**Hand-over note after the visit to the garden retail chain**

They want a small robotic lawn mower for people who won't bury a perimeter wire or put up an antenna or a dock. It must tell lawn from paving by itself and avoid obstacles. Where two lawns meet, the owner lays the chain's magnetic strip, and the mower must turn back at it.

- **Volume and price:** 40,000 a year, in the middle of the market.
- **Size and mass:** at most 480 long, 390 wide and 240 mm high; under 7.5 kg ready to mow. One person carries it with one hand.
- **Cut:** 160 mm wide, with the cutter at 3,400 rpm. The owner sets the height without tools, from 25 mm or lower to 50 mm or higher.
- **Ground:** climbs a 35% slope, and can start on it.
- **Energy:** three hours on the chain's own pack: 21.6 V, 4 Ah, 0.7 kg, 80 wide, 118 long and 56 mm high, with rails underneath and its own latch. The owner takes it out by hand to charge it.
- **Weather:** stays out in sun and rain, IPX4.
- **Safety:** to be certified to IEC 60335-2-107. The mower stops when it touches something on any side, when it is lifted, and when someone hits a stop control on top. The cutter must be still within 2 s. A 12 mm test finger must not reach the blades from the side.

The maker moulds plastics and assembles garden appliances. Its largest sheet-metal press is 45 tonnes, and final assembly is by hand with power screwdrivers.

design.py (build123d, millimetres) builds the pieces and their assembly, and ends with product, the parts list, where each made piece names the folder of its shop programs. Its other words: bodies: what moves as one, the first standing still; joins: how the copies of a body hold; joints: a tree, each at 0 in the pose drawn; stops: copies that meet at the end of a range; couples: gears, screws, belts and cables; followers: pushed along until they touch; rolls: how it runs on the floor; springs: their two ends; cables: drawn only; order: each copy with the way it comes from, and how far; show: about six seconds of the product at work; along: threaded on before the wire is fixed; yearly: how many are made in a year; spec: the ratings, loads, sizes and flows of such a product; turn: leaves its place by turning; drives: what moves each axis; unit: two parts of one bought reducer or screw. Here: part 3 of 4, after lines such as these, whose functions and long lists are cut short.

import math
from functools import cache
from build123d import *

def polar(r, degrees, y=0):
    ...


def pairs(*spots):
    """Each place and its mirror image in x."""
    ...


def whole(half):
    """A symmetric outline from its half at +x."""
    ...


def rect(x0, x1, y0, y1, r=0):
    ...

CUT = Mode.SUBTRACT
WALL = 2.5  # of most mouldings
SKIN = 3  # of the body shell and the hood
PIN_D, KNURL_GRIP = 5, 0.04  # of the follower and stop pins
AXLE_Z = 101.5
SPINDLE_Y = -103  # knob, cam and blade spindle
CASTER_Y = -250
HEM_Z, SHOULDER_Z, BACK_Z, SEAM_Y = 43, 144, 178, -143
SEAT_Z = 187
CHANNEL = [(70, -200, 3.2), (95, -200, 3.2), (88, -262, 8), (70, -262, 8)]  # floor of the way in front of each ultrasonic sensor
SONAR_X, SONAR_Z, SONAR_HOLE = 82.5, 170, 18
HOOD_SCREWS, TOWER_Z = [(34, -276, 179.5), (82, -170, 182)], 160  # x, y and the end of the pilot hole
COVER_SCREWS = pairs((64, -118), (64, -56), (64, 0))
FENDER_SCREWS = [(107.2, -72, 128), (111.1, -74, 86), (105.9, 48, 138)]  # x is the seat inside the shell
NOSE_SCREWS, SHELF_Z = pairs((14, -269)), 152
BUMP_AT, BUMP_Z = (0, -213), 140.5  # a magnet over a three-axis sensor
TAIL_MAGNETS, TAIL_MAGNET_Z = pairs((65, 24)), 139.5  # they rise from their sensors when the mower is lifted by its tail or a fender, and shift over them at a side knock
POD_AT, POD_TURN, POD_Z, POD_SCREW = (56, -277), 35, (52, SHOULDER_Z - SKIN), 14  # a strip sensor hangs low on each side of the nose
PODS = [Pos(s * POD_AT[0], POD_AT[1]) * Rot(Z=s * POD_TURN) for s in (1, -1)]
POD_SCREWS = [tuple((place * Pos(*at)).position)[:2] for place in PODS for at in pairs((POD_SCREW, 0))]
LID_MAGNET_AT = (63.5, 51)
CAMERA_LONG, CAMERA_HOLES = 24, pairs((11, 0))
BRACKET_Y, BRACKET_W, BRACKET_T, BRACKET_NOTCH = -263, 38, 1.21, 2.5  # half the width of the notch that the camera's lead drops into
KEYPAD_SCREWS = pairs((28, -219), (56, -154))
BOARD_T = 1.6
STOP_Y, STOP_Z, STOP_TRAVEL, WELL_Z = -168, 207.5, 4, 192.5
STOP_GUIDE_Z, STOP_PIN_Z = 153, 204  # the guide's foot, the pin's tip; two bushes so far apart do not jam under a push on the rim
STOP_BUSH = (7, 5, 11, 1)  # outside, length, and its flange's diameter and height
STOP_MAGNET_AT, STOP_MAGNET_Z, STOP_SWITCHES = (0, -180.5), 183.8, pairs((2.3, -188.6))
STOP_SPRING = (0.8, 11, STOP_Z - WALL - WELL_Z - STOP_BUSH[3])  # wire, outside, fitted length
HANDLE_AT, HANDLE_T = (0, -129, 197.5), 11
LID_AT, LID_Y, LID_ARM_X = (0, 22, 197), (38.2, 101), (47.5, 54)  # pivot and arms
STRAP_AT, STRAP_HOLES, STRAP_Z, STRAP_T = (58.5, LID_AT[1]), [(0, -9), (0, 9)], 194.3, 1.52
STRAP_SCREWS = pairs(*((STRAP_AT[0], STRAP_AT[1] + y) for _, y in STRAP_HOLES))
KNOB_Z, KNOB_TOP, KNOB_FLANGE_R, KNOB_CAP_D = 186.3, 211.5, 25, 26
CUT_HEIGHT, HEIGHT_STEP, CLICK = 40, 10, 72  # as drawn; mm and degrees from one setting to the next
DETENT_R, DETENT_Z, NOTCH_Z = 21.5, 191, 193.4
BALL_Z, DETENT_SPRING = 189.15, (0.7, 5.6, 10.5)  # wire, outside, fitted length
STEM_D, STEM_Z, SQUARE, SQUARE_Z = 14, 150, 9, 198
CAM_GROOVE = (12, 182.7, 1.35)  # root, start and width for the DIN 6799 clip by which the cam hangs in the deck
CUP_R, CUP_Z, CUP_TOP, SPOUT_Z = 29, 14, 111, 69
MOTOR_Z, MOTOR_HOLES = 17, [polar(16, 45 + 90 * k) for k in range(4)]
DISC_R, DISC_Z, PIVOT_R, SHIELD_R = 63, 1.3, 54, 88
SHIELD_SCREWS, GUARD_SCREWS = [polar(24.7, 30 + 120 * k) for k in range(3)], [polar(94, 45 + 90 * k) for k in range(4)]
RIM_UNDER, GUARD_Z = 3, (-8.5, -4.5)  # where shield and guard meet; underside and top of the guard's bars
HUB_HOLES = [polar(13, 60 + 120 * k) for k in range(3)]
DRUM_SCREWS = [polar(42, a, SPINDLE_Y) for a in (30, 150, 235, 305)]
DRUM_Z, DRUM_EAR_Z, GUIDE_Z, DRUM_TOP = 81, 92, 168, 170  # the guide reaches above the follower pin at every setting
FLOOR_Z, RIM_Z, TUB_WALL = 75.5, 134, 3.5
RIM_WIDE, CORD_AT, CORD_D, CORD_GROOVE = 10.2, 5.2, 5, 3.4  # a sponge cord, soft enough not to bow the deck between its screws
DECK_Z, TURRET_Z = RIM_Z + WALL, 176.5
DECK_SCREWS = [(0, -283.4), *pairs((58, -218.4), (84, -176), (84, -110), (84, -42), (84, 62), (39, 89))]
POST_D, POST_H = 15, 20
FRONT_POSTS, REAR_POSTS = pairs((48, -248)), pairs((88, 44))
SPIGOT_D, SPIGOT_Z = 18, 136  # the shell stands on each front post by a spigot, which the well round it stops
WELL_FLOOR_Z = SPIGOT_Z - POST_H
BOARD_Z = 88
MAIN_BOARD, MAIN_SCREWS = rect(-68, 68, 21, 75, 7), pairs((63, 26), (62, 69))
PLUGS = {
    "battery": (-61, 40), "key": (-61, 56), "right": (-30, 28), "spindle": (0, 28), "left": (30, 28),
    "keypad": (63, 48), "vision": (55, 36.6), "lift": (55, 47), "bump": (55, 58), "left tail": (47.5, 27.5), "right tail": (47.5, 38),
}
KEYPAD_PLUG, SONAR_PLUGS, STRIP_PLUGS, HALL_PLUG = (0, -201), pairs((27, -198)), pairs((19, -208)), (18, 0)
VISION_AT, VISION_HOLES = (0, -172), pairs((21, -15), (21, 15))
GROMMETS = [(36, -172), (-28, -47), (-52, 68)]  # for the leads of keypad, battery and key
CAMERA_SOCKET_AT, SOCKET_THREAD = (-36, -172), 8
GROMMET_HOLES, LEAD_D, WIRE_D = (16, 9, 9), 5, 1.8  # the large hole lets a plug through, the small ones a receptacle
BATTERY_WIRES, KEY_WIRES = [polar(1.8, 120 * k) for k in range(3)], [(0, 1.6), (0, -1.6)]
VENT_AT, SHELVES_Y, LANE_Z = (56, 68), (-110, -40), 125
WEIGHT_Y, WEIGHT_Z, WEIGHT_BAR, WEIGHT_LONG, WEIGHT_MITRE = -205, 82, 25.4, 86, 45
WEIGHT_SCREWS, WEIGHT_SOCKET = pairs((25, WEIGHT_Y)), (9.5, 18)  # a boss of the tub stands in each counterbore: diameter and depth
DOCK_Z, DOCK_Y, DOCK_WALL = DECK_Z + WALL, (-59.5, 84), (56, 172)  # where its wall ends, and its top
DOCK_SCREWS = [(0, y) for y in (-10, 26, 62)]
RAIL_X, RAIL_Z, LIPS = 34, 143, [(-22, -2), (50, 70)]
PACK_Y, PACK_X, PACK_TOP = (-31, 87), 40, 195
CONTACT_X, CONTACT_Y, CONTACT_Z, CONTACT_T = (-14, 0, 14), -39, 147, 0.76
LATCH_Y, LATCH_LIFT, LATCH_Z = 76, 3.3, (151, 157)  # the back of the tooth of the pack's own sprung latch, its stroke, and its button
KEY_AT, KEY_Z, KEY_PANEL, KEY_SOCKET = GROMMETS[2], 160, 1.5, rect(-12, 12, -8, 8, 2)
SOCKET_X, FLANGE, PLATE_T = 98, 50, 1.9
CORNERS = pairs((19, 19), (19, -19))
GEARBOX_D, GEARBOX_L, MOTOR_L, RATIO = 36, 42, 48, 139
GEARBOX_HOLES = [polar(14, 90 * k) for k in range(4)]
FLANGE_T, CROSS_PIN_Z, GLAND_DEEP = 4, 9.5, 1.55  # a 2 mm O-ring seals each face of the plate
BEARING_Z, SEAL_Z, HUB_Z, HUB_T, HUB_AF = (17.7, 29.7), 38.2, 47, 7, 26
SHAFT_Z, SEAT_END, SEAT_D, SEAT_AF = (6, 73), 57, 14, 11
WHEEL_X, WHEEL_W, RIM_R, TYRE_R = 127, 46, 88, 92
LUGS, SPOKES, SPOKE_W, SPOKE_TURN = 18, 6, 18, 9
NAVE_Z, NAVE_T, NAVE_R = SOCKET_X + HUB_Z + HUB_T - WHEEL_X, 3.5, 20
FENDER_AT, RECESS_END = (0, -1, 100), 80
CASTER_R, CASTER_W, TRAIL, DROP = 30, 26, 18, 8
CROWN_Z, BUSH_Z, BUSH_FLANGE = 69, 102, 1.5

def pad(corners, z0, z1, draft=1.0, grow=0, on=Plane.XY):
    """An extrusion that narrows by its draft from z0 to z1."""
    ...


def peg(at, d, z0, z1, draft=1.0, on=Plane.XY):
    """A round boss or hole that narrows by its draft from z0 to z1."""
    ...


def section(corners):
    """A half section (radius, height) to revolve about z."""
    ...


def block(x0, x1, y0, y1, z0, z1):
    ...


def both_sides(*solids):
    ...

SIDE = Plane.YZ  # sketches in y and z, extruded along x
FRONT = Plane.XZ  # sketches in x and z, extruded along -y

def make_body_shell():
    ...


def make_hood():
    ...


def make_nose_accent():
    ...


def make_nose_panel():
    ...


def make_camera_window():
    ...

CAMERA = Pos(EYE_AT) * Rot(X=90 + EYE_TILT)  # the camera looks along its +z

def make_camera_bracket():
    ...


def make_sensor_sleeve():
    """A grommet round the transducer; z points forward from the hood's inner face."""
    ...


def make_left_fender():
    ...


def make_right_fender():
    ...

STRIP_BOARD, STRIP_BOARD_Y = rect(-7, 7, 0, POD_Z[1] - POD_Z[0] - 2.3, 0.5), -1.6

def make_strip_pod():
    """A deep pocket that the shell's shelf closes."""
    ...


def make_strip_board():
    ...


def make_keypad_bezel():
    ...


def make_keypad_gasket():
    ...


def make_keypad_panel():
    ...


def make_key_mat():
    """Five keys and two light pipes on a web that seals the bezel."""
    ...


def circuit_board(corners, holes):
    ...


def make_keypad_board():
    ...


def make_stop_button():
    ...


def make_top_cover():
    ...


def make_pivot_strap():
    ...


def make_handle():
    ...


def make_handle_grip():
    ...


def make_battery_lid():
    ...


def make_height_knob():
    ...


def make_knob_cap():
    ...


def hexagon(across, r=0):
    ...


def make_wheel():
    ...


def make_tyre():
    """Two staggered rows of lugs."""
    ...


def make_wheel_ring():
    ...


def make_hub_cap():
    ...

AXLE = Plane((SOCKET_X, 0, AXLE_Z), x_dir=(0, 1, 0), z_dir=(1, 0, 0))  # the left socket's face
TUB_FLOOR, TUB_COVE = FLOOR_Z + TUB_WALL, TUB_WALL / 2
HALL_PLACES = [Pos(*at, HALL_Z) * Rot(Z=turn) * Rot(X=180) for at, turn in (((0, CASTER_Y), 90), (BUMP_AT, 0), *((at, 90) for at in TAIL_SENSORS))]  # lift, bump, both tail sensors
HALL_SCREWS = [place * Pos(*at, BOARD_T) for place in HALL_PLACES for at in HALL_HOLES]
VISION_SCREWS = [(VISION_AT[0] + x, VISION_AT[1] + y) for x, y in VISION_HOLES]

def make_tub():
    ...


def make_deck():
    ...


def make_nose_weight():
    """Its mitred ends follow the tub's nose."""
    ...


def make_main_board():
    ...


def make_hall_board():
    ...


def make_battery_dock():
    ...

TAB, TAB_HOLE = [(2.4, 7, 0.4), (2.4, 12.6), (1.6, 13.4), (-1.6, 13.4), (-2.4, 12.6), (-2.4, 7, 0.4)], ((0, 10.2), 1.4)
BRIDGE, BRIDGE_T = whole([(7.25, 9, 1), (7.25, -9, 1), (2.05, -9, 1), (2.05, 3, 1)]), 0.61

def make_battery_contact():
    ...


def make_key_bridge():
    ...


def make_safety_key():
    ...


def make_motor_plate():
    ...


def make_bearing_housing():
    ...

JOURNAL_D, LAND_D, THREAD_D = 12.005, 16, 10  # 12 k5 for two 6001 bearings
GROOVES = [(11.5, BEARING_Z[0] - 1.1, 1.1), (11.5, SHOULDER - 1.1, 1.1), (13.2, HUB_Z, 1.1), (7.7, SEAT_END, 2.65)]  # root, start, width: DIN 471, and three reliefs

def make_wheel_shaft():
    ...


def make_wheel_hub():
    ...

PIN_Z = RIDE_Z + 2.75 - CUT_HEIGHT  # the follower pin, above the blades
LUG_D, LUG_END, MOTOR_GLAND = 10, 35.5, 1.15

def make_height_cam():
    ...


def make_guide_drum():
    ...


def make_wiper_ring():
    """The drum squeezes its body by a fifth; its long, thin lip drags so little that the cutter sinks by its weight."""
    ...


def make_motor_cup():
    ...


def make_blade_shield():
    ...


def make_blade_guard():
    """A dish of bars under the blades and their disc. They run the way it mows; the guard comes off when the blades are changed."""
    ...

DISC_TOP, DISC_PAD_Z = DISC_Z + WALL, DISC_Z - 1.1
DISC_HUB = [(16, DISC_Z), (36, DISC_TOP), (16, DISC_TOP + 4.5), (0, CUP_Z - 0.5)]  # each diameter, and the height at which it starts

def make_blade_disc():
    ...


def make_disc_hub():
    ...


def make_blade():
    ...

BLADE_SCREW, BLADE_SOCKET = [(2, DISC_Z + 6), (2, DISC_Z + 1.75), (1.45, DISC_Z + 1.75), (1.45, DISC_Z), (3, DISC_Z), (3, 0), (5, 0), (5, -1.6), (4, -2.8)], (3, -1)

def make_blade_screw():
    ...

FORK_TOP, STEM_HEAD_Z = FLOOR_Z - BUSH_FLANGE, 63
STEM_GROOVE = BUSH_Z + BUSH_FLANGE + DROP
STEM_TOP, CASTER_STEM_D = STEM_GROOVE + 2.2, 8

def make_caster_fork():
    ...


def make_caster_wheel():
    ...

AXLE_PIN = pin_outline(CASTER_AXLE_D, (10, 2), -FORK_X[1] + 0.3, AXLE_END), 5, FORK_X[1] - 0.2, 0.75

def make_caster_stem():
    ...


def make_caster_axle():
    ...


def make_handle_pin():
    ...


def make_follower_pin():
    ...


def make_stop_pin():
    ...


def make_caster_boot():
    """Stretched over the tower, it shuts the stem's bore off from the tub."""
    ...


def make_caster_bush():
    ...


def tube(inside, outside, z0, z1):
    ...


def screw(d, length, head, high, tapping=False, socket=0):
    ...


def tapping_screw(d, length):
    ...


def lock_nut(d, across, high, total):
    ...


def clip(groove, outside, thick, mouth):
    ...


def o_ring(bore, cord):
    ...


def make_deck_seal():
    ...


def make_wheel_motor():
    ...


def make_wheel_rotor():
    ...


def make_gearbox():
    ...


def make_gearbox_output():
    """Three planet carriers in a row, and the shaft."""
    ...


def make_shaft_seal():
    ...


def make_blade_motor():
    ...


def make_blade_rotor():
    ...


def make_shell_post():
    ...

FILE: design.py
def grommet(hole, bore, spots=((0, 0),)):
    r = hole / 2
    with BuildPart() as p:
        revolve(section([(0, -2), (r - 0.3, -2), (r + 0.8, -0.4), (r + 0.8, 0), (r + 0.15, 0), (r + 0.15, WALL), (r + 2, WALL), (r + 2, WALL + 1.5), (0, WALL + 1.5)]), Axis.Z)
        add([peg(at, bore, -2, WALL + 1.5, 0) for at in spots], mode=CUT)
    return p.part


def make_vent():
    with BuildPart() as p:
        Cylinder(9.5, 0.3, align=(Align.CENTER, Align.CENTER, Align.MIN))
    return p.part


def make_battery():
    y0, y1 = PACK_Y
    body = whole([(RAIL_X, DOCK_Z), (RAIL_X, RAIL_Z), (RAIL_X - 4, RAIL_Z), (RAIL_X - 4, RAIL_Z + 4), (PACK_X, RAIL_Z + 4, 2), (PACK_X, PACK_TOP, 8)])
    with BuildPart() as p:
        add(pad(body, -y1, -y0, 0, on=FRONT))
        add(pad([(y1 - 12, PACK_TOP), (y1, PACK_TOP), (y1, PACK_TOP - 12)], -50, 50, 0, on=SIDE), mode=CUT)
        add([block(x - CONTACT_T / 2, x + CONTACT_T / 2, y0, y0 + 15, CONTACT_Z - 0.5, CONTACT_Z + 7.5) for x in CONTACT_X] + [block(-10, 10, y0, y1, DOCK_Z, RAIL_Z)], mode=CUT)
        add([block(-7.1, 7.1, LATCH_Y - 8.1, LATCH_Y + 0.1, RAIL_Z, LATCH_Z[0]), block(-12.1, 12.1, LATCH_Y - 8.1, y1, LATCH_Z[0], LATCH_Z[1] + LATCH_LIFT)], mode=CUT)
    return p.part


def make_battery_latch():
    """The pack's latch: a finger lifts its button, and a spring inside the pack sets its tooth behind the dock's ledge."""
    (low, high), y, tip = LATCH_Z, LATCH_Y, DOCK_Z + 0.4
    with BuildPart() as p:
        add(pad([(y - 8, low), (y - 8, RAIL_Z + 0.2), (y - 2, tip), (y, tip), (y, low)], -7, 7, 0, on=SIDE))
        add(pad([(y - 8, low), (PACK_Y[1] + 6, low, 1), (PACK_Y[1] + 6, high, 3), (y - 8, high)], -12, 12, 0, on=SIDE))
    return p.part


def make_key_socket():
    with BuildPart() as p:
        add([pad(KEY_SOCKET, -14, 0, 0, 0.02), pad(KEY_SOCKET, 0, 1.5, 0, 1.8)])
        add([pad([(s * 7.9, -KEY_PANEL), (s * 8.6, -KEY_PANEL), (s * 7.9, -7)], -3, 3, 0, on=SIDE) for s in (1, -1)])  # its snap wings
        add([block(s * 4.65 - 2.7, s * 4.65 + 2.7, -BRIDGE_T / 2, BRIDGE_T / 2, -8, 2) for s in (1, -1)], mode=CUT)
    return p.part


def make_camera():
    with BuildPart() as p:
        add([pad(rect(-15, 15, -7, 7, 2), -CAMERA_LONG, -11, 0), peg((0, 0), 12, -11, -2, 0), peg((0, 0), 8, -2, 0, 25)])
        add([peg(at, 3, -CAMERA_LONG, -CAMERA_LONG + 6, 0) for at in CAMERA_HOLES], mode=CUT)
    return p.part


def make_camera_socket():
    """An M8 panel socket (IEC 61076-2-104), from below the deck."""
    with BuildPart() as p:
        add([peg((0, 0), 7, -8, -3, 0), pad(hexagon(11, 1), -3, 0, 0), peg((0, 0), SOCKET_THREAD, 0, 12, 0)])
    return p.part


def make_socket_nut():
    with BuildPart() as p:
        add(pad(hexagon(11, 1), 0, 2.5, 0))
        add(peg((0, 0), SOCKET_THREAD, 0, 2.5, 0), mode=CUT)
    return p.part


def make_camera_plug():
    with BuildPart() as p:
        add([peg((0, 0), 10, 6.5, 24, 0), peg((0, 19.5), 8, 0, 20, 3, FRONT)])
        add(peg((0, 0), SOCKET_THREAD, 6.5, 12.6, 0), mode=CUT)
    return p.part


def make_vision_module():
    with BuildPart() as p:
        add(circuit_board(rect(-25, 25, -19, 19, 2), VISION_HOLES))
        add([block(-12, 12, -12, 12, BOARD_T, 5), *(block(x - 0.7, x + 0.7, -12, 12, 5, 11) for x in range(-10, 11, 4)), *both_sides(block(18, 24, -5, 5, BOARD_T, 6))])
    return p.part


def make_sonar():
    with BuildPart() as p:
        revolve(section([(0, -10), (7, -10), (8, -9), (8, SKIN + 1.2), (7.6, SKIN + 1.6), (0, SKIN + 1.6)]), Axis.Z)
    return p.part


def dowel(d, length):
    with BuildPart() as p:
        Cylinder(d / 2, length, align=(Align.CENTER, Align.CENTER, Align.MIN))
        chamfer(p.edges().filter_by(GeomType.CIRCLE), d / 10 if length > d else 0.2)
    return p.part


def make_detent_ball():
    with BuildPart() as p:
        Sphere(3)
    return p.part


def coil(wire, outside, length):
    """A coil spring as the tube that it fills when fitted"""
    return tube(outside - 2 * wire, outside, 0, length)

def make_stop_bush():
    outside, length, flange, high = STOP_BUSH
    r = PIN_D / 2 + 0.03
    with BuildPart() as p:
        revolve(section([(r, -high), (flange / 2, -high), (flange / 2, 0), (outside / 2, 0), (outside / 2, length - high - 0.4), (outside / 2 - 0.3, length - high), (r, length - high)]), Axis.Z)
    return p.part


def make_stop_spring():
    return coil(*STOP_SPRING)


def make_detent_spring():
    return coil(*DETENT_SPRING)


# ---------------------------------------------------------------- assembly

FLIP = Rot(X=180)
SIDES = (1, -1)  # left, right
SOCKETS = [AXLE.location, Rot(Z=180) * AXLE.location]
WHEELS = [Plane((s * WHEEL_X, 0, AXLE_Z), x_dir=(0, 0, 1), z_dir=(s, 0, 0)).location * Rot(Z=s * SPOKE_TURN) for s in SIDES]
SHAFTS = [place * Pos(Z=SOCKET_X - WHEEL_X) * Rot(Z=30) for place in WHEELS]
TURRET, CASTER = Pos(0, SPINDLE_Y), Pos(0, CASTER_Y)
CUTTER = TURRET * Pos(Z=CUT_HEIGHT)
BLADES = [CUTTER * Rot(Z=120 * k) * Pos(PIVOT_R, 0) for k in range(3)]
CASTER_AXLE = Pos(0, CASTER_Y + TRAIL, CASTER_R) * Rot(Y=90)
SONARS = [Pos(s * SONAR_X, CHANNEL[0][1] + 0.5 + SKIN, SONAR_Z) * Rot(X=90) for s in SIDES]
KEY_PLACE = Pos(*KEY_AT, KEY_Z) * Rot(Z=90)
KEY = KEY_PLACE * Pos(0, BRIDGE_T / 2, 1.5) * Rot(X=90)
STRIP_BOARDS = [place * Pos(0, STRIP_BOARD_Y - BOARD_T, POD_Z[0] + 2) * Rot(Z=180) * Rot(X=90) for place in PODS]
CAMERA_SOCKET = Pos(*CAMERA_SOCKET_AT, RIM_Z)
NUT_Z = NAVE_Z + NAVE_T

if __name__ == "__main__":
    wheel, tyre, wheel_ring, hub_cap, wheel_hub, wheel_shaft = make_wheel(), make_tyre(), make_wheel_ring(), make_hub_cap(), make_wheel_hub(), make_wheel_shaft()
    housing, plate, gearbox, output, motor, rotor = make_bearing_housing(), make_motor_plate(), make_gearbox(), make_gearbox_output(), make_wheel_motor(), make_wheel_rotor()
    hall_board, contact, blade, blade_screw, bush, strap = make_hall_board(), make_battery_contact(), make_blade(), make_blade_screw(), make_caster_bush(), make_pivot_strap()
    pod, strip_board, stop_bush = make_strip_pod(), make_strip_board(), make_stop_bush()
    sleeve, sonar, post, shaft_seal = make_sensor_sleeve(), make_sonar(), make_shell_post(), make_shaft_seal()
    large, small, magnet = tapping_screw(3.5, 13), tapping_screw(2.9, 9.5), dowel(6, 3)
    m3x6, m4x8, m4x12, m5x10 = screw(3, 6, 5.6, 2.4), screw(4, 8, 7.6, 2.2, socket=2.5), screw(4, 12, 7.6, 2.2, socket=2.5), screw(5, 10, 9.5, 3.7)
    assembly = Compound(children=[
        make_tub(),  # Tub-1
        make_deck(),  # Deck-1
        Pos(Z=RIM_Z - CORD_GROOVE / 2) * make_deck_seal(),  # Deck seal-1
        *[Pos(*at, DECK_Z) * large for at in DECK_SCREWS],  # Deck screw
        Pos(*GROMMETS[0], RIM_Z) * grommet(GROMMET_HOLES[0], LEAD_D),  # Grommet-1
        Pos(*GROMMETS[1], RIM_Z) * grommet(GROMMET_HOLES[1], WIRE_D, BATTERY_WIRES),  # Battery grommet-1
        Pos(*GROMMETS[2], RIM_Z) * grommet(GROMMET_HOLES[2], WIRE_D, KEY_WIRES),  # Key grommet-1
        CAMERA_SOCKET * make_camera_socket(),  # Camera socket-1
        CAMERA_SOCKET * Pos(Z=WALL) * make_socket_nut(),  # Socket nut-1
        CAMERA_SOCKET * make_camera_plug(),  # Camera plug-1
        Pos(*VENT_AT, DECK_Z) * make_vent(),  # Vent membrane-1
        make_nose_weight(),  # Nose weight-1
        *[Pos(*at, WEIGHT_Z + WEIGHT_BAR) * tapping_screw(4.2, 19) for at in WEIGHT_SCREWS],  # Weight screw
        Pos(Z=BOARD_Z) * make_main_board(),  # Main board-1
        Pos(*VISION_AT, BOARD_Z) * make_vision_module(),  # Vision module-1
        *[place * hall_board for place in HALL_PLACES],  # Hall board
        *[place * small for place in [*HALL_SCREWS, *(Pos(*at, BOARD_Z + BOARD_T) for at in MAIN_SCREWS + VISION_SCREWS)]],  # Board screw
        make_battery_dock(),  # Battery dock-1
        *[Pos(*at, DOCK_Z) * large for at in DOCK_SCREWS],  # Dock screw
        *[SIDE.location * Pos(CONTACT_Y, CONTACT_Z, x - CONTACT_T / 2) * contact for x in CONTACT_X],  # Battery contact
        make_battery(),  # Battery-1
        make_battery_latch(),  # Battery latch-1
        KEY_PLACE * make_key_socket(),  # Key socket-1
        KEY * make_key_bridge(),  # Key bridge-1
        KEY * make_safety_key(),  # Safety key-1
        *[place * motor for place in SOCKETS],  # Wheel motor
        *[place * rotor for place in SHAFTS],  # Wheel rotor
        *[place * gearbox for place in SOCKETS],  # Gearbox
        *[place * output for place in SHAFTS],  # Gearbox output
        *[place * Pos(Z=CROSS_PIN_Z) * Rot(Y=90) * tube(1.8, 3.06, -6, 6) for place in SHAFTS],  # Cross pin
        *[place * plate for place in SOCKETS],  # Motor plate
        *[place * Pos(*at, PLATE_T) * m3x6 for place in SOCKETS for at in GEARBOX_HOLES],  # Gearbox screw
        *[place * Pos(Z=-GLAND_DEEP / 2) * o_ring(37, 2) for place in SOCKETS],  # Socket O-ring
        *[place * Pos(Z=PLATE_T + GLAND_DEEP / 2) * o_ring(40, 2) for place in SOCKETS],  # Housing O-ring
        *[place * housing for place in SOCKETS],  # Bearing housing
        *[place * Pos(*at, PLATE_T + FLANGE_T) * tapping_screw(4.2, 19) for place in SOCKETS for at in CORNERS],  # Drive screw
        *[place * Pos(Z=z) * tube(17.7, 28, 0, 8) for place in SOCKETS for z in BEARING_Z],  # Bearing outer ring
        *[place * Pos(Z=z) * tube(12, 17.1, 0, 8) for place in SOCKETS for z in BEARING_Z],  # Bearing inner ring
        *[place * Pos(Z=SEAL_Z) * shaft_seal for place in SOCKETS],  # Shaft seal
        *[place * wheel_shaft for place in SHAFTS],  # Wheel shaft
        *[place * Pos(Z=BEARING_Z[0] - 1) * clip(GROOVES[0][0], 15.5, 1, 2.5) for place in SHAFTS],  # Circlip
        *[place * wheel_hub for place in SHAFTS],  # Wheel hub
        *[place * wheel for place in WHEELS],  # Wheel
        *[place * tyre for place in WHEELS],  # Tyre
        *[place * wheel_ring for place in WHEELS],  # Wheel ring
        *[place * Pos(Z=NUT_Z) * tube(10.5, 20, 0, 2) for place in WHEELS],  # Wheel washer
        *[place * Pos(Z=NUT_Z + 2) * lock_nut(10, 16, 8.4, 11.4) for place in WHEELS],  # Wheel nut
        *[place * hub_cap for place in WHEELS],  # Hub cap
        TURRET * Pos(Z=TUB_FLOOR) * make_wiper_ring(),  # Wiper ring-1
        TURRET * make_guide_drum(),  # Guide drum-1
        *[Pos(*at, DRUM_EAR_Z + WALL) * large for at in DRUM_SCREWS],  # Drum screw
        TURRET * make_height_cam(),  # Height cam-1
        TURRET * Pos(Z=STEM_Z + 1.3) * o_ring(STEM_D, 1.5),  # Cam O-ring-1
        TURRET * Pos(Z=CAM_GROOVE[1]) * clip(CAM_GROOVE[0], 23, 1.3, 10.4),  # Cam clip-1
        TURRET * make_height_knob(),  # Height knob-1
        TURRET * Pos(Z=SQUARE_Z + WALL) * large,  # Knob screw-1
        TURRET * make_knob_cap(),  # Knob cap-1
        TURRET * Pos(0, -DETENT_R, TURRET_Z) * make_detent_spring(),  # Detent spring-1
        TURRET * Pos(0, -DETENT_R, BALL_Z) * make_detent_ball(),  # Detent ball-1
        CUTTER * make_motor_cup(),  # Motor cup-1
        CUTTER * Pos(0, -LUG_END, PIN_Z) * Rot(X=-90) * make_follower_pin(),  # Follower pin-1
        CUTTER * Pos(Z=MOTOR_Z - MOTOR_GLAND / 2) * o_ring(38, 1.5),  # Motor O-ring-1
        CUTTER * make_blade_motor(),  # Blade motor-1
        CUTTER * make_blade_rotor(),  # Blade rotor-1
        *[CUTTER * Pos(*at, CUP_Z) * FLIP * m4x8 for at in MOTOR_HOLES],  # Motor screw
        CUTTER * make_blade_shield(),  # Blade shield-1
        *[CUTTER * Pos(*at, CUP_Z - WALL) * FLIP * small for at in SHIELD_SCREWS],  # Shield screw
        CUTTER * make_blade_guard(),  # Blade guard-1
        *[CUTTER * Pos(*at, RIM_UNDER - 1) * FLIP * tube(4, 5, -6, 0) for at in GUARD_SCREWS],  # Guard insert
        *[CUTTER * Pos(*at, -0.5) * FLIP * m4x8 for at in GUARD_SCREWS],  # Guard screw
        CUTTER * make_disc_hub(),  # Disc hub-1
        CUTTER * Pos(Z=DISC_Z - 1.6) * tube(4.3, 12, 0, 1.6),  # Hub washer-1
        CUTTER * Pos(Z=DISC_Z - 1.6) * FLIP * m4x12,  # Hub screw-1
        CUTTER * make_blade_disc(),  # Blade disc-1
        *[CUTTER * Pos(*at, DISC_PAD_Z) * FLIP * m4x8 for at in HUB_HOLES],  # Disc screw
        *[place * Pos(Z=DISC_Z) * FLIP * tube(4, 5, -6, 0) for place in BLADES],  # Blade insert
        *[place * blade for place in BLADES],  # Blade
        *[place * blade_screw for place in BLADES],  # Blade screw
        *[CASTER * place * bush for place in (Pos(Z=FORK_TOP), Pos(Z=BUSH_Z + BUSH_FLANGE) * FLIP)],  # Caster bush
        CASTER * make_caster_fork(),  # Caster fork-1
        CASTER * make_caster_stem(),  # Caster stem-1
        CASTER * Pos(Z=STEM_GROOVE) * clip(7, 14, 0.9, 5.8),  # Stem clip-1
        CASTER * Pos(Z=STEM_TOP) * magnet,  # Lift magnet-1
        CASTER * make_caster_boot(),  # Caster boot-1
        CASTER_AXLE * make_caster_wheel(),  # Caster wheel-1
        CASTER_AXLE * make_caster_axle(),  # Caster axle-1
        CASTER_AXLE * Pos(Z=AXLE_PIN[2] + 0.03) * clip(5, 11, 0.7, 4.1),  # Axle clip-1
        *[Pos(*at, z) * post for spots, z in ((FRONT_POSTS, WELL_FLOOR_Z), (REAR_POSTS, DECK_Z)) for at in spots],  # Shell post
        *[Pos(*at, z) * FLIP * m5x10 for spots, z in ((FRONT_POSTS, WELL_FLOOR_Z - 3), (REAR_POSTS, RIM_Z)) for at in spots],  # Post screw
        *[Pos(*at, SPIGOT_Z + SKIN) * tube(5.3, 10, 0, 1) for at in FRONT_POSTS],  # Post washer
        *[Pos(*at, SPIGOT_Z + SKIN + 1) * lock_nut(5, 8, 4.7, 6.2) for at in FRONT_POSTS],  # Post nut
        *[Pos(*at, DECK_Z + POST_H) * FLIP * tube(5, 6, -8, 0) for at in REAR_POSTS],  # Post insert
        make_body_shell(),  # Body shell-1
        Pos(*BUMP_AT, BUMP_Z) * dowel(10, 4),  # Bump magnet-1
        *[Pos(*at, TAIL_MAGNET_Z) * dowel(10, 4) for at in TAIL_MAGNETS],  # Tail magnet
        *[place * pod for place in PODS],  # Strip pod
        *[place * strip_board for place in STRIP_BOARDS],  # Strip board
        *[Pos(*at, SHOULDER_Z) * small for at in POD_SCREWS],  # Pod screw
        Pos(FENDER_AT) * make_left_fender(),  # Left fender-1
        Pos(FENDER_AT) * make_right_fender(),  # Right fender-1
        *[Pos(s * x, y, z) * Rot(Y=-90 * s) * large for s in SIDES for x, y, z in FENDER_SCREWS],  # Fender screw
        make_nose_panel(),  # Nose panel-1
        make_camera_window(),  # Camera window-1
        make_camera_bracket(),  # Camera bracket-1
        CAMERA * make_camera(),  # Camera-1
        *[CAMERA * Pos(*at, -CAMERA_LONG - BRACKET_T) * FLIP * m3x6 for at in CAMERA_HOLES],  # Camera screw
        *[Pos(*at, SHELF_Z + WALL + BRACKET_T) * small for at in NOSE_SCREWS],  # Nose screw
        make_hood(),  # Hood-1
        *[Pos(x, y, TOWER_Z - WALL) * FLIP * large for x, y, _ in pairs(*HOOD_SCREWS)],  # Hood screw
        make_nose_accent(),  # Nose accent-1
        *[place * sleeve for place in SONARS],  # Sensor sleeve
        *[place * sonar for place in SONARS],  # Ultrasonic sensor
        make_keypad_bezel(),  # Keypad bezel-1
        Pos(Z=SEAT_Z) * make_keypad_gasket(),  # Keypad gasket-1
        make_keypad_panel(),  # Keypad panel-1
        make_key_mat(),  # Key mat-1
        Pos(Z=SEAT_Z) * make_keypad_board(),  # Keypad board-1
        *[Pos(*at, SEAT_Z - SKIN) * FLIP * tapping_screw(2.9, 13) for at in KEYPAD_SCREWS],  # Keypad screw
        make_stop_button(),  # Stop button-1
        *[Pos(0, STOP_Y) * place * stop_bush for place in (Pos(Z=STOP_GUIDE_Z), Pos(Z=WELL_Z) * FLIP)],  # Stop bush
        Pos(0, STOP_Y, WELL_Z + STOP_BUSH[3]) * make_stop_spring(),  # Stop spring-1
        Pos(*STOP_MAGNET_AT, STOP_MAGNET_Z) * dowel(5, 5),  # Stop magnet-1
        Pos(0, STOP_Y) * make_stop_pin(),  # Stop pin-1
        make_top_cover(),  # Top cover-1
        *[Pos(*at, BACK_Z - SKIN) * FLIP * large for at in COVER_SCREWS],  # Cover screw
        Pos(HANDLE_AT) * make_handle(),  # Handle-1
        Pos(HANDLE_AT) * make_handle_grip(),  # Handle grip-1
        *[Pos(HANDLE_AT) * Rot(Y=90 * s) * make_handle_pin() for s in SIDES],  # Handle pin
        make_battery_lid(),  # Battery lid-1
        *[Pos(*LID_MAGNET_AT, z) * magnet for z in (BACK_Z - 3, BACK_Z)],  # Lid magnet
        *[Pos(*at, STRAP_Z - STRAP_T) * strap for at in pairs(STRAP_AT)],  # Pivot strap
        *[Pos(*at, STRAP_Z - STRAP_T) * FLIP * tapping_screw(2.9, 8) for at in STRAP_SCREWS],  # Strap screw
    ])


# ---------------------------------------------------------------- product

UP, DOWN, FORE, AFT, LEFT, RIGHT = [0, 0, 1], [0, 0, -1], [0, -1, 0], [0, 1, 0], [1, 0, 0], [-1, 0, 0]
BLACK, MATT, ORANGE, GREY = "#0c0c0d plastic", "#1a1a1b plastic", "#f58220 plastic", "#38383a plastic"
A2 = "stainless steel"
GEARMOTOR = "brushless motor 36 mm, 24 V 12 W 4800 rpm, with Hall encoder and planetary gearbox 139:1"
BLADE_MOTOR = "brushless motor 42 mm, 24 V 47 W 4000 rpm, with Hall encoder"  # holds 3400 rpm down to 20.5 V
PACK = "lithium-ion battery pack 21.6 V 4 Ah, with protection circuit, thermistor and sprung latch"
CONNECTOR = "sealed connector M8, 4 poles, IP67: panel socket with O-ring and nut, angled plug"


def made(material, finish, *names, **more):
    return {name: {"folder": name.lower().replace(" ", "_"), "material": material, "finish": finish, **more} for name in names}


def bought(what, *names, **more):
    return {name: {"bought": what, **more} for name in names}


def thread(male, d, pitch, at, z0, z1):
    return {"male": male, "d": d, "pitch": pitch, "from": [*at, z0], "to": [*at, z1]}


def copies(name, last, first=1):
    return [f"{name}-{k}" for k in range(first, last + 1)]


def one(k, *names):
    return [f"{name}-{k}" for name in names]


def put(names, way=None, travel=60):
    step = {"put": [names] if isinstance(names, str) else names}
    return {**step, "from": way, "travel": travel} if way else step


def group(name, *steps):
    return {"group": name, "steps": list(steps)}


def joint(name, kind, on, at, axis, **more):
    return {"name": name, "type": kind, "on": on, "moves": name, "at": list(at), "axis": axis, **more}


def drive_steps(k, out):
    """One cartridge. Each bearing is pressed by the ring that it seats: the outer one on the shaft first, the inner one by both rings at once."""
    inward, shaft = [-v for v in out], Plane(SHAFTS[k - 1])
    bearing = lambda n: one(2 * k - 2 + n, "Bearing outer ring", "Bearing inner ring")
    return [
        group(f"gearmotor {k}", put(one(k, "Wheel motor", "Wheel rotor", "Gearbox", "Gearbox output")), put(f"Motor plate-{k}", out),
              put(copies("Gearbox screw", 4 * k, 4 * k - 3), out), put(f"Cross pin-{k}", list(shaft.x_dir))),
        group(f"shaft {k}", put(f"Wheel shaft-{k}"), put(bearing(2), inward)),
        group(f"cartridge {k}", put(f"Bearing housing-{k}"), put(f"@shaft {k}", out, 80), put(bearing(1), inward), put(f"Circlip-{k}", inward),
              put(f"Shaft seal-{k}", out), put(f"Housing O-ring-{k}", inward), put(f"@gearmotor {k}", inward)),
        put(f"Socket O-ring-{k}", out), put(f"@cartridge {k}", out, 120), put(copies("Drive screw", 4 * k, 4 * k - 3), out),
    ]


def wheel_steps(k, out):
    return [
        group(f"wheel {k}", put(f"Wheel-{k}"), put(f"Tyre-{k}", out), put(f"Wheel ring-{k}", out)),
        put(f"Wheel hub-{k}", out), put(f"@wheel {k}", out), put(f"Wheel washer-{k}", out), put(f"Wheel nut-{k}", out), put(f"Hub cap-{k}", out),
    ]


def lead(d, colour, *stops):
    """Each stop is a point and a heading, and the body if it is not the chassis."""
    return {"d": d, "finish": colour + " rubber", "through": [[(*body, "chassis")[0], [round(v, 1) for v in at], [round(v, 2) for v in way]] for at, way, *body in stops]}


def leaving(place, at, way):
    """A stop that is given in a piece's own coordinates."""
    return tuple((place * Pos(at)).position), list((place * Pos(way)).position - place.position)


def plugged(name, dx=0, dy=0):
    """Down into a plug of the main board."""
    return (PLUGS[name][0] + dx, PLUGS[name][1] + dy, BOARD_Z + BOARD_T + 4), DOWN


def hall_plug(k):
    return leaving(HALL_PLACES[k], (HALL_PLUG[0] + 3, HALL_PLUG[1], BOARD_T + 2.2), LEFT)


def lane(x, inboard):
    """Aft over both shelves, and over the left gearmotor."""
    return [*(((x, y, LANE_Z + 0.4), AFT) for y in SHELVES_Y), ((x - inboard, 2, LANE_Z), AFT)]


def spare_turns(centre, r, start, way, quarters, top, low):
    """Slack that lies in a coil under the hood."""
    angles = [start + way * 90 * k for k in range(quarters + 1)]
    return [((centre[0] + polar(r, a)[0], centre[1] + polar(r, a)[1], top + (low - top) * k / quarters), [*polar(1, a + way * 90), -0.1]) for k, a in enumerate(angles)]


def blade_lead(d, colour, x, r, z, dx, dy):
    """Up beside the motor, out through the spout, and in a bow that allows for the cutter's stroke."""
    cup = [((x, SPINDLE_Y + 22.2, CUT_HEIGHT + 52 - 6 * (r - 22.4)), [0, (r - 22.2) / 6, 1]), ((x, SPINDLE_Y + r, CUT_HEIGHT + SPOUT_Z + z - 3.5 * d), UP), ((x, SPINDLE_Y + r + 3.5 * d, CUT_HEIGHT + SPOUT_Z + z), AFT),
           ((x, SPINDLE_Y + LUG_END + 1, CUT_HEIGHT + SPOUT_Z + z), AFT)]
    bow = [((14, -54 - x, 107 + z), LEFT), ((27 + x, -42, 108 + z), AFT), ((14, -30 + x, 112 + z), [-1, 0, 0.3]), ((-4, -30 + x, 119 + z), [-1, 0, 0.4]), ((-18 + x, -14, 125 + z), AFT)]
    return lead(d, colour, *((*stop, "cutter") for stop in cup), *bow, ((-12 + 1.5 * x, 16 - x, 123 + 1.5 * z), [0.5, 1, -0.3]), ((PLUGS["spindle"][0] + dx, PLUGS["spindle"][1] + dy, 104), DOWN), plugged("spindle", dx, dy))


def battery_lead(k, colour, bow):
    (x, y), (dx, dy), step = GROMMETS[1], BATTERY_WIRES[k], 2.2 * k
    tab = [((CONTACT_X[k], CONTACT_Y, CONTACT_Z + TAB[2][1]), UP), (((CONTACT_X[k] + x + dx) / 2, *bow), [x - CONTACT_X[k], y + dy - CONTACT_Y, 0]), ((x + dx, y + dy, 158), DOWN)]
    loop = [((-42, -62, 110 + step), [-0.6, -1, 0]), ((-46, -85, 110 + step), FORE), ((-56, -95, 110 + step), RIGHT), ((-66, -85, 110 + step), AFT), ((-52.4 + step, -10, 122), [0, 1, 0.1])]
    return lead(WIRE_D, colour, *tab, ((x + dx, y + dy, 131), DOWN), *loop, ((-55 + step, 22, 114), [-0.4, 1, -0.5]), plugged("battery", dy=3.96 * (k - 1)))


def key_lead(k):
    (x, y), dy, z = KEY_AT, KEY_WIRES[k][1], 116 + 2.4 * k
    loop = [((x + 11, y + 3, z), LEFT), ((-12, 72, z), LEFT), ((-4, 64, z), FORE), ((-12, 56, z), RIGHT), ((-50, 56 + dy, z - 4), [-1, 0, -0.3])]
    return lead(WIRE_D, "red", ((x, y + dy, KEY_Z - 14), DOWN), ((x, y + dy, 130), DOWN), *loop, plugged("key", dy=math.copysign(1.98, dy)))


LEADS = [
    # The wheel motors' leads leave their back faces, so that each cartridge passes through its socket
    *(lead(4, "black", ((s * (SOCKET_X - GEARBOX_L - MOTOR_L), -6, z), [-s, 0, 0]), ((-s * 5, 7, z + 1), AFT), ((s * 8, 21, z + 4), [s, 0.15, 0.1]), ((s * 16.5, 23, z + 4), [s, 0.3, -0.05]), plugged(name))
      for s, name, z in ((1, "left", 109), (-1, "right", 103))),
    *(blade_lead(WIRE_D, colour, *place) for colour, place in (("yellow", (-2.1, 23.2, -0.3, -4.5, -1.5)), ("green", (0, 24.5, -0.4, -4.5, 1.5)), ("blue", (2.1, 23.2, -0.3, 4.5, -1.5)))),
    blade_lead(2.6, "grey", 0, 22.4, 2.1, 0, 0),
    *(battery_lead(k, *wire) for k, wire in enumerate((("red", (-43, 167.6)), ("white", (-40, 171)), ("black", (-49, 171))))),
    *(key_lead(k) for k in range(2)),
    lead(LEAD_D, "grey", ((*KEYPAD_PLUG, SEAT_Z - 4), DOWN), ((2, -217, 166), [0.15, -1, -0.1]), *spare_turns((24, -234), 19, 180, 1, 6, 165, 152), ((38, -191, 158), [-0.1, 1, 0.1]),
         ((*GROMMETS[0], 140), DOWN), ((*GROMMETS[0], 131), DOWN), ((47, -159, 114), [0.65, 0.75, 0]), *lane(66, 16.5), ((57, 26, 115), [0.35, 1, -0.25]), plugged("keypad")),
    lead(3.5, "grey", ((21, VISION_AT[1], BOARD_Z + 6), UP), ((33, -163, 108), [0.8, 0.6, 0]), ((52, -146, 108), [0.5, 1, 0.2]), *lane(60, 16), ((50, 24, 113), [0.4, 1, -0.7]), plugged("vision")),
    lead(3, "grey", hall_plug(0), ((8, -200, 118), [0.4, 1, 0]), ((30, -152, 122), [0.7, 0.7, 0]), *lane(55, 15), ((45, 30, 118), [0.45, 1, -0.4]), plugged("lift")),
    lead(3, "grey", hall_plug(1), ((32, -201, 121), AFT), ((22, -172, 127), [-0.1, 1, 0.1]), ((32, -146, 128), [0.7, 0.7, 0]), *lane(50, 14), ((41, 38, 121), [0.4, 1, -0.2]), plugged("bump")),
    lead(3, "grey", hall_plug(2), ((60, 58, 121), AFT), ((48, 70, 119), RIGHT), ((24, 68, 114), [-1, -0.3, -0.2]), ((16, 54, 110), FORE), ((38, 36, 106), [1, -0.7, -0.2]), plugged("left tail")),
    lead(3, "grey", hall_plug(3), ((-62, 56, 122), AFT), ((-62, 62, 121), [0, 1, -0.3]), ((-50, 72, 110), [1, 0, -0.3]), ((-16, 58, 105), LEFT), ((12, 68, 104), LEFT), ((38, 47, 106), [1, -0.9, 0]), plugged("right tail")),
    lead(4, "black", leaving(CAMERA, (0, 0, -CAMERA_LONG), DOWN), ((-15, -258, 174), [-1, 0.5, -0.1]), *spare_turns((-24, -236), 19, 180, -1, 8, 169, 151),
         leaving(CAMERA_SOCKET, (0, -20, 19.5), AFT)),
    lead(3.5, "black", leaving(CAMERA_SOCKET, (0, 0, -8), DOWN), ((-48, -171, 114), [-1, 0.2, 0]), ((-65, -152, 113), AFT), ((-65, -128, 112), AFT), ((-53, -116, 111), LEFT),
         ((-41, -128, 110), FORE), ((-27, -160, 107), [0.5, -1, -0.1]), ((-21, VISION_AT[1], BOARD_Z + 6), DOWN)),
    *(lead(2.2, "grey", leaving(place, (0, 0, -10), DOWN), ((s * 73, -177, 170), [-s, 0, 0]), ((s * 36, -193, 173), [-s, -0.6, 0.1]), ((*at, SEAT_Z - 4), UP))
      for s, place, at in zip(SIDES, SONARS, SONAR_PLUGS)),
    *(lead(2.6, "grey", leaving(place, (0, STRIP_BOARD[2][1] - 11, BOARD_T + 2.2), AFT), leaving(place, (0, STRIP_BOARD[2][1] + 1, BOARD_T + 2), AFT), ((s * 51, -268, 151), [-s * 0.4, 1, 0.1]),
           ((s * 49, -240, 161), [0, 1, 0.6]), ((s * 29, -214, 173), [-s, 0.6, 0]), ((*at, SEAT_Z - 4), UP)) for s, place, at in zip(SIDES, STRIP_BOARDS, STRIP_PLUGS)),
]
SPINDLE, CAM_TURN, LIFT = (0, SPINDLE_Y, CUT_HEIGHT), 2 * CLICK, 2 * HEIGHT_STEP

product = {
    "name": "Wire-free robotic lawn mower",
    "yearly": 40000,
    "pieces": {
        **made("ASA", BLACK, "Body shell", "Hood", "Height knob"),
        **made("ASA", MATT, "Left fender", "Right fender", "Nose panel"),
        **made("ASA", ORANGE, "Top cover", "Keypad bezel", "Nose accent"),
        **made("ASA", GREY, "Keypad panel", "Knob cap"),
        **made("ASA", "#ee3a3a plastic", "Stop button", "Safety key"),
        **made("PC", "#57534a plastic", "Battery lid"),
        **made("PC", "clear", "Camera window"),
        **made("PP", MATT, "Wheel", "Caster wheel", "Strip pod"),
        **made("PP", ORANGE, "Wheel ring", "Hub cap"),
        **made("PP-GF30", MATT, "Tub", "Deck", "Guide drum", "Motor cup", "Blade shield"),
        **made("die-cast aluminium", "aluminium", "Blade guard"),
        **made("PP-GF30", ORANGE, "Handle"),
        **made("PA6-GF30", MATT, "Bearing housing", "Blade disc", "Caster fork"),
        **made("PA6-GF30 V0", MATT, "Battery dock"),
        **made("acetal (POM)", "white plastic", "Height cam", "Caster bush"),
        **made("TPE", "#161616 rubber", "Tyre"),
        **made("TPE", "#38383a rubber", "Handle grip"),
        **made("silicone", "#48484a rubber", "Key mat"),
        **made("rubber EPDM", "black rubber", "Sensor sleeve", "Wiper ring", "Caster boot"),
        **made("foam", "black rubber", "Keypad gasket"),  # closed-cell EPDM
        **made("galvanised steel DX51D", "zinc steel", "Motor plate", "Camera bracket", "Pivot strap"),
        **made("mild steel S235", "zinc steel", "Nose weight"),
        **made("brass C260", "tin", "Battery contact", "Key bridge"),
        **made("stainless steel 420", "stainless steel", "Blade"),
        **made("stainless steel 304", "stainless steel", "Blade screw", threads=[thread(True, 4, 0.7, (0, 0), BLADE_SCREW[1][1], BLADE_SCREW[0][1])]),
        **made("cold-heading steel C10C", "zinc steel", "Caster stem", "Caster axle", "Handle pin", "Follower pin"),
        **made("stainless steel 303", "stainless steel", "Wheel shaft", threads=[thread(True, THREAD_D, 1.5, (0, 0), SEAT_END + GROOVES[3][2], SHAFT_Z[1])]),
        **made("sintered stainless steel", "stainless steel", "Wheel hub"),
        **made("sintered stainless steel", "stainless steel", "Disc hub", threads=[thread(False, 4, 0.7, at, DISC_TOP, DISC_HUB[2][1]) for at in HUB_HOLES]),
        **made("stainless steel 304", "stainless steel", "Detent spring", "Stop spring", "Stop pin"),
        **made("FR4", "green", "Main board", "Keypad board", "Hall board", "Strip board"),
        **bought(GEARMOTOR, "Wheel motor", finish="zinc steel", material="steel", grams=150),
        **bought(GEARMOTOR, "Wheel rotor", finish="steel", material="steel", grams=55),
        **bought(GEARMOTOR, "Gearbox", finish="blackened steel", material="steel", grams=150, threads=[thread(False, 3, 0.5, at, 0, -7) for at in GEARBOX_HOLES]),
        **bought(GEARMOTOR, "Gearbox output", finish="steel", material="steel", grams=85),
        **bought(BLADE_MOTOR, "Blade motor", finish="aluminium", material="steel", grams=200, threads=[thread(False, 4, 0.7, at, MOTOR_Z, MOTOR_Z + 8) for at in MOTOR_HOLES]),
        **bought(BLADE_MOTOR, "Blade rotor", finish="steel", material="steel", grams=80, threads=[thread(False, 4, 0.7, (0, 0), DISC_Z + 0.5, CUP_Z)]),
        **bought(PACK, "Battery", finish=GREY, material="ABS", grams=695),
        **bought(PACK, "Battery latch", finish=ORANGE, material="ABS", grams=5),
        **bought("ATO blade fuse holder, snap-in panel mount, 32 V 20 A", "Key socket", finish=MATT, material="PA6", grams=8),
        **bought("camera module 2 MP with M12 lens, 5 V 0.5 W, IP65", "Camera", finish=MATT, material="ABS", grams=16,
                 threads=[thread(False, 3, 0.5, at, -CAMERA_LONG, 6 - CAMERA_LONG) for at in CAMERA_HOLES]),
        **bought(CONNECTOR, "Camera socket", finish="nickel", material="brass", grams=5, threads=[thread(True, SOCKET_THREAD, 1, (0, 0), 0, 12)]),
        **bought(CONNECTOR, "Socket nut", finish="nickel", material="brass", grams=1, threads=[thread(False, SOCKET_THREAD, 1, (0, 0), 0, 2.5)]),
        **bought(CONNECTOR, "Camera plug", finish=MATT, material="TPU", grams=5, threads=[thread(False, SOCKET_THREAD, 1, (0, 0), 6.5, 12.6)]),
        **bought("vision processor module with heat sink, 5 V 2 W", "Vision module", finish="green", material="FR4", grams=22),
        **bought("ultrasonic sensor 40 kHz, 16 mm, sealed, with driver, 5 V 0.1 W", "Ultrasonic sensor", finish=GREY, material="aluminium", grams=6),
        **bought("rubber buffer 15 x 20, waisted, M5 stud and M5 socket", "Shell post", finish="black rubber", material="rubber EPDM", grams=8,
                 threads=[thread(True, 5, 0.8, (0, 0), POST_H, POST_H + 11), thread(False, 5, 0.8, (0, 0), 0, 9)]),
        # Each grommet grips and seals its leads; drawn stretched to them and without its slit
        **bought("slit grommet for a 16 mm hole and a 5 mm cable, EPDM", "Grommet", finish="black rubber", material="rubber EPDM", grams=1.5),

        **bought("slit grommet for a 9 mm hole and three 1.8 mm wires, EPDM", "Battery grommet", finish="black rubber", material="rubber EPDM", grams=0.6),
        **bought("slit grommet for a 9 mm hole and two 1.8 mm wires, EPDM", "Key grommet", finish="black rubber", material="rubber EPDM", grams=0.6),
        # The vent passes the buzzer's sound, and the air that the cutter moves
        **bought("weld-on vent membrane 19 mm, ePTFE on PP fleece, IP67", "Vent membrane", finish="white plastic", material="PP", grams=0.1),
        **bought("sealing cord ring 5 mm, closed-cell EPDM foam", "Deck seal", finish="black rubber", material="foam EPDM", grams=10),
        **bought("radial shaft seal 16 x 30 x 7, NBR", "Shaft seal", finish="black rubber", material="rubber NBR", grams=5),
        **bought("flanged plain bearing 5 x 7 x 5, self-lubricating polymer", "Stop bush", finish="grey plastic", material="PA6", grams=0.2),
        **bought("circlip DIN 471 12 x 1", "Circlip", finish="blackened steel", material="spring steel", grams=0.5, flexible=True),
        **bought("BEARING 6001", "Bearing outer ring", "Bearing inner ring"),  # sealed on both sides, and behind the lip seal
        **bought("ORING 37x2", "Socket O-ring"),
        **bought("ORING 40x2", "Housing O-ring"),
        **bought("ORING 38x1.5", "Motor O-ring"),
        **bought("ORING 14x1.5", "Cam O-ring"),
        **bought("TAPPING 4.2x19", "Drive screw", "Weight screw"),
        **bought("TAPPING 3.5x13", "Deck screw", "Dock screw", "Drum screw", "Knob screw", "Fender screw", "Hood screw", "Cover screw"),
        **bought("TAPPING 2.9x13", "Keypad screw"),
        **bought("TAPPING 2.9x9.5", "Board screw", "Nose screw", "Pod screw", "Shield screw"),
        **bought("TAPPING 2.9x8", "Strap screw"),
        # The machine screws, and the blade screws too, have a locking patch on their threads
        **bought("ISO7045 M3x6", "Gearbox screw", "Camera screw"),
        **bought("ISO7045 M5x10", "Post screw"),
        **bought("ISO7380 M4x12", "Hub screw", finish=A2),
        **bought("ISO7380 M4x8", "Motor screw", "Disc screw", "Guard screw", finish=A2),
        **bought("ISO7040 M10", "Wheel nut"),
        **bought("ISO7040 M5", "Post nut"),
        **bought("ISO7089 M10", "Wheel washer"),
        **bought("ISO7089 M5", "Post washer"),
        **bought("heavy washer DIN 7349 M4", "Hub washer", finish=A2, material="stainless steel 304", grams=1.2),
        **bought("INSERT M4x6", "Blade insert", "Guard insert"),  # the slim knurled series, 5 and 6 across
        **bought("INSERT M5x8", "Post insert"),
        **bought("DIN6799 12", "Cam clip", finish=A2),
        **bought("DIN6799 7", "Stem clip", finish=A2),
        **bought("DIN6799 5", "Axle clip", finish=A2),
        **bought("slotted spring pin ISO 8752 3 x 12", "Cross pin", finish="blackened steel", material="spring steel", grams=0.4),  # drawn without its slot
        **bought("MAGNET 6x3", "Lift magnet", "Lid magnet"),
        **bought("MAGNET 5x5", "Stop magnet"),
        **bought("MAGNET 10x4", "Bump magnet", "Tail magnet"),
        **bought("BALL 6", "Detent ball"),
    },
    "bodies": {
        "chassis": ["Tub-1"],
        **{f"{side} wheel": [*one(k, "Wheel", "Tyre", "Wheel ring", "Hub cap", "Wheel nut", "Wheel washer", "Wheel hub", "Wheel shaft", "Circlip", "Cross pin", "Gearbox output"),
                             *copies("Bearing inner ring", 2 * k, 2 * k - 1)] for k, side in ((1, "left"), (2, "right"))},
        "left rotor": ["Wheel rotor-1"],
        "right rotor": ["Wheel rotor-2"],
        "knob": one(1, "Height knob", "Height cam", "Cam O-ring", "Cam clip", "Knob screw", "Knob cap"),
        "detent": ["Detent ball-1"],
        "cutter": [*one(1, "Motor cup", "Motor O-ring", "Follower pin", "Blade motor", "Blade shield", "Blade guard"), *copies("Motor screw", 4), *copies("Shield screw", 3), *copies("Guard insert", 4), *copies("Guard screw", 4)],
        "spindle": [*one(1, "Blade rotor", "Disc hub", "Hub washer", "Hub screw", "Blade disc"), *copies("Disc screw", 3), *copies("Blade insert", 3), *copies("Blade screw", 3)],
        **{f"blade {k}": [f"Blade-{k}"] for k in (1, 2, 3)},
        "caster": one(1, "Caster fork", "Caster stem", "Stem clip", "Lift magnet", "Caster axle", "Axle clip"),
        "caster wheel": ["Caster wheel-1"],
        "handle": [*one(1, "Handle", "Handle grip"), *copies("Handle pin", 2)],
        "lid": ["Battery lid-1", "Lid magnet-2"],
        "stop": one(1, "Stop button", "Stop magnet", "Stop pin"),
        "battery": ["Battery-1"],
        "latch": ["Battery latch-1"],
        "key": one(1, "Safety key", "Key bridge"),
    },
    # Of the joins called press, the inserts are set hot, boot, sleeves and grommets grip by their stretch, and the bushes and the
    # outer bearing rings sit in moulded seats that may be slack and are shut in at both ends
    "joins": [
        *([f"{a}-{k}", f"{b}-{k}", how] for k in (1, 2) for a, b, how in (
            ("Tyre", "Wheel", "overmould"), ("Wheel ring", "Wheel", "weld"), ("Hub cap", "Wheel", "snap"), ("Cross pin", "Gearbox output", "press"),
            ("Shaft seal", "Bearing housing", "press"), ("Ultrasonic sensor", "Sensor sleeve", "press"))),
        *([f"Bearing {ring} ring-{k}", f"{seat}-{(k + 1) // 2}", "press"] for k in (1, 2, 3, 4) for ring, seat in (("outer", "Bearing housing"), ("inner", "Wheel shaft"))),
        *([copy, f"{holder}-1", how] for name, count, holder, how in (
            ("Caster bush", 2, "Tub", "press"), ("Caster boot", 1, "Tub", "press"), ("Vent membrane", 1, "Deck", "weld"), ("Stop pin", 1, "Stop button", "press"),
            ("Stop bush", 2, "Keypad bezel", "press"), ("Tail magnet", 2, "Body shell", "glue"),
            ("Caster stem", 1, "Caster fork", "press"), ("Lift magnet", 1, "Caster stem", "glue"), ("Blade insert", 3, "Blade disc", "press"), ("Guard insert", 4, "Blade shield", "press"),
            ("Follower pin", 1, "Motor cup", "press"), ("Battery contact", 3, "Battery dock", "glue"), ("Key socket", 1, "Battery dock", "snap"), ("Safety key", 1, "Key bridge", "overmould"),
            ("Post insert", 2, "Body shell", "press"), ("Bump magnet", 1, "Body shell", "glue"), ("Lid magnet", 1, "Body shell", "glue"), ("Camera window", 1, "Nose panel", "glue"),
            ("Nose accent", 1, "Hood", "glue"), ("Keypad panel", 1, "Keypad bezel", "glue"), ("Stop magnet", 1, "Stop button", "glue"),
            ("Handle grip", 1, "Handle", "overmould"), ("Handle pin", 2, "Handle", "press"), ("Knob cap", 1, "Height knob", "snap")) for copy in copies(name, count)),
        ["Lid magnet-2", "Battery lid-1", "glue"],
        *([copy, "Deck-1", "press"] for copy in one(1, "Grommet", "Battery grommet", "Key grommet")),
    ],
    "joints": [
        *(joint(f"{side} {part}", "hinge", "chassis", (s * x, 0, AXLE_Z), LEFT)
          for s, side in zip(SIDES, ("left", "right")) for part, x in (("wheel", SOCKET_X + BEARING_Z[1]), ("rotor", SOCKET_X - GEARBOX_L))),
        joint("knob", "hinge", "chassis", (0, SPINDLE_Y, KNOB_Z), DOWN, range=[-CAM_TURN, CAM_TURN], holds_by=["Detent ball-1", "Height knob-1"]),
        joint("detent", "slide", "chassis", (0, SPINDLE_Y - DETENT_R, BALL_Z), UP, range=[-1.5, 0]),
        joint("cutter", "slide", "chassis", SPINDLE, UP, range=[-LIFT, LIFT]),
        joint("spindle", "hinge", "cutter", SPINDLE, UP),
        *(joint(f"blade {k}", "hinge", "spindle", place.position, UP) for k, place in enumerate(BLADES, 1)),
        joint("caster", "turn-slide", "chassis", (0, CASTER_Y, FLOOR_Z), UP, range={"slide": [-DROP, 0], "turn": [-180, 180]}, lifted=True),  # it swivels without end
        joint("caster wheel", "hinge", "caster", CASTER_AXLE.position, LEFT),
        joint("handle", "hinge", "chassis", HANDLE_AT, LEFT, range=[0, 95], holds_by="hand"),
        joint("lid", "hinge", "chassis", LID_AT, LEFT, range=[0, 90], holds_by="hand"),  # it falls shut, and two magnets keep it so
        joint("stop", "slide", "chassis", (0, STOP_Y, WELL_Z), DOWN, range=[0, STOP_TRAVEL]),
        joint("battery", "slide", "chassis", (0, 0, RAIL_Z), AFT, range=[0, 110], comes_out=True, after={"lid": 90, "latch": LATCH_LIFT}, holds_by=["Battery latch-1", "Battery dock-1"]),
        joint("latch", "slide", "battery", (0, LATCH_Y, LATCH_Z[0]), UP, range=[0, LATCH_LIFT], after={"lid": 90}),
        joint("key", "slide", "chassis", (*KEY_AT, KEY_Z), UP, range=[0, 12], comes_out=True, after={"lid": 90}),
    ],
    "stops": [
        *({"joint": "knob", "at": at, "between": ["Height knob-1", "Deck-1"]} for at in (-CAM_TURN, CAM_TURN)),
        {"joint": "caster.slide", "at": 0, "between": ["Caster fork-1", "Caster bush-1"]},
        {"joint": "caster.slide", "at": -DROP, "between": ["Stem clip-1", "Caster bush-2"]},
        *({"joint": "handle", "at": at, "between": ["Handle-1", "Top cover-1"]} for at in (0, 95)),
        {"joint": "lid", "at": 90, "between": ["Battery lid-1", "Top cover-1"]},
        {"joint": "lid", "at": 0, "between": ["Battery lid-1", "Body shell-1"]},
        *({"joint": "latch", "at": at, "between": ["Battery latch-1", "Battery-1"]} for at in (0, LATCH_LIFT)),
        {"joint": "stop", "at": 0, "between": ["Stop pin-1", "Stop bush-1"]},
        {"joint": "stop", "at": STOP_TRAVEL, "between": ["Stop button-1", "Keypad bezel-1"]},
    ],
    "couples": [{"follows": f"{side} rotor", "drive": f"{side} wheel", "ratio": RATIO, "between": one(k, "Wheel rotor", "Gearbox output"), "unit": True}
                for k, side in ((1, "left"), (2, "right"))],
    "followers": [{"joint": "cutter", "between": ["Follower pin-1", "Height cam-1"], "toward": -1}, {"joint": "detent", "between": ["Detent ball-1", "Height knob-1"], "toward": 1}],
    "springs": [
        {"copy": "Detent spring-1", "from": ["chassis", [0, SPINDLE_Y - DETENT_R, TURRET_Z]], "to": ["detent", [0, SPINDLE_Y - DETENT_R, TURRET_Z + DETENT_SPRING[2]]]},
        {"copy": "Stop spring-1", "from": ["chassis", [0, STOP_Y, WELL_Z + STOP_BUSH[3]]], "to": ["stop", [0, STOP_Y, STOP_Z - WALL]]},
    ],
    "rolls": {"along": FORE, "wheels": [["left wheel", "Tyre-1"], ["right wheel", "Tyre-2"], ["caster wheel", "Caster wheel-1"]]},
    "drives": [
        *({"joint": f"{side} wheel", "by": one(k, "Wheel motor", "Wheel rotor"), "rated": 2.2, "peak": 5, "speed": 180} for k, side in ((1, "left"), (2, "right"))),
        {"joint": "spindle", "by": ["Blade motor-1", "Blade rotor-1"], "rated": 0.11, "peak": 0.22, "speed": 3400 * 6},
    ],
    # Rails: 21.6 V (25.2 charged), 7 A peak, from the pack over its contacts, the safety key, a 7.5 A fuse and the power switch to the three
    #   bridges; 5 V 1 A from the main board's step-down converter; 3.3 V 0.1 A from its regulator. The pack's third lead is its thermistor.
    #   The power key turns the switch on; the controller holds it, and lets go when it is idle or the pack is low.
    # Wheel motors, 1.2 A peak: one L6234 bridge each, and an eight-core lead of 0.14 mm2 for phases and Hall encoder.
    # Blade motor, 4.4 A peak: an L6234 bridge, three phase wires of 0.75 mm2, and a five-core lead for its Hall encoder.
    #   Whenever that bridge is off, three 3.3 ohm resistors brake the disc with less than 4 A. There is no holding brake.
    # Stop button: at rest its magnet keeps two Hall switches on the keypad board on. If either line opens, a latch on the main board
    #   switches all three bridges off, and so the brake on, without the controller; they stay off until a new start.
    # Keys, lamps, both ultrasonic sensors (5 V) and both strip boards (3.3 V, I2C): the keypad board and its fifteen-core lead to the controller.
    # Camera: its lead, over the sealed connector in the deck, to the vision module, whose screened four-core lead brings 5 V and a serial line.
    # Lift, bump and both tail sensors: a Hall board each (3.3 V), with a four-core I2C lead.
    # Sensor plugs with 5 V have five poles, those with 3.3 V four, so that neither fits the other's socket.
    # Each lead ends in a keyed plug, or in a receptacle on a tab; of these only the camera's is drawn
    "cables": LEADS,
    "order": [
        put("Tub-1"), put("Caster bush-1", DOWN), put("Caster bush-2", UP),
        group("caster", put("Caster fork-1"), put("Caster stem-1", DOWN, 90), put("Caster wheel-1", DOWN), put("Caster axle-1", RIGHT), put("Axle clip-1", UP)),
        put("@caster", DOWN), put("Stem clip-1", RIGHT, 9), put("Lift magnet-1", UP), put("Caster boot-1", UP),
        put("Wiper ring-1", UP, 80), put("Guide drum-1", UP, 80), put(copies("Drum screw", 4), UP, 80),
        *drive_steps(1, LEFT), *drive_steps(2, RIGHT),
        put(["Main board-1", "Vision module-1"], UP), put(copies("Board screw", 16, 9), UP),
        put("Nose weight-1", UP), put(copies("Weight screw", 2), UP),
        group("cutter", put("Motor cup-1"), put("Motor O-ring-1", UP, 120), put(one(1, "Blade motor", "Blade rotor"), UP, 120), put(copies("Motor screw", 4), DOWN),
              put("Height cam-1", UP, 100), put("Follower pin-1", FORE), put("Cam O-ring-1", UP)),
        group("dock", put("Battery dock-1"), put([*copies("Battery contact", 3), "Key socket-1"], UP)),
        group("deck", put("Deck-1"), put(copies("Hall board", 4), DOWN), put(copies("Board screw", 8), DOWN), put("Camera socket-1", DOWN), put("Socket nut-1", UP),
              put(one(1, "Grommet", "Battery grommet", "Key grommet", "Vent membrane"), UP), put("@dock", UP), put(copies("Dock screw", 3), UP),
              put("@cutter", DOWN, 90), put("Cam clip-1", RIGHT, 30)),
        put("Deck seal-1", UP), put("@deck", UP, 135), put(copies("Deck screw", len(DECK_SCREWS)), UP),
        group("shield", put("Blade shield-1"), put(copies("Guard insert", 4), DOWN)),
        put("@shield", DOWN), put(copies("Shield screw", 3), DOWN), put("Disc hub-1", DOWN), put("Hub washer-1", DOWN), put("Hub screw-1", DOWN),
        group("disc", put("Blade disc-1"), put(copies("Blade insert", 3), DOWN), put(copies("Blade", 3), DOWN), put(copies("Blade screw", 3), DOWN)),
        put("@disc", DOWN), put(copies("Disc screw", 3), DOWN), put("Blade guard-1", DOWN), put(copies("Guard screw", 4), DOWN),
        put(one(1, "Battery", "Battery latch"), AFT, 130), put("Camera plug-1", UP),
        group("key", put("Key bridge-1"), put("Safety key-1", UP)), put("@key", UP),
        group("stop", put("Stop button-1"), put("Stop magnet-1", DOWN)),
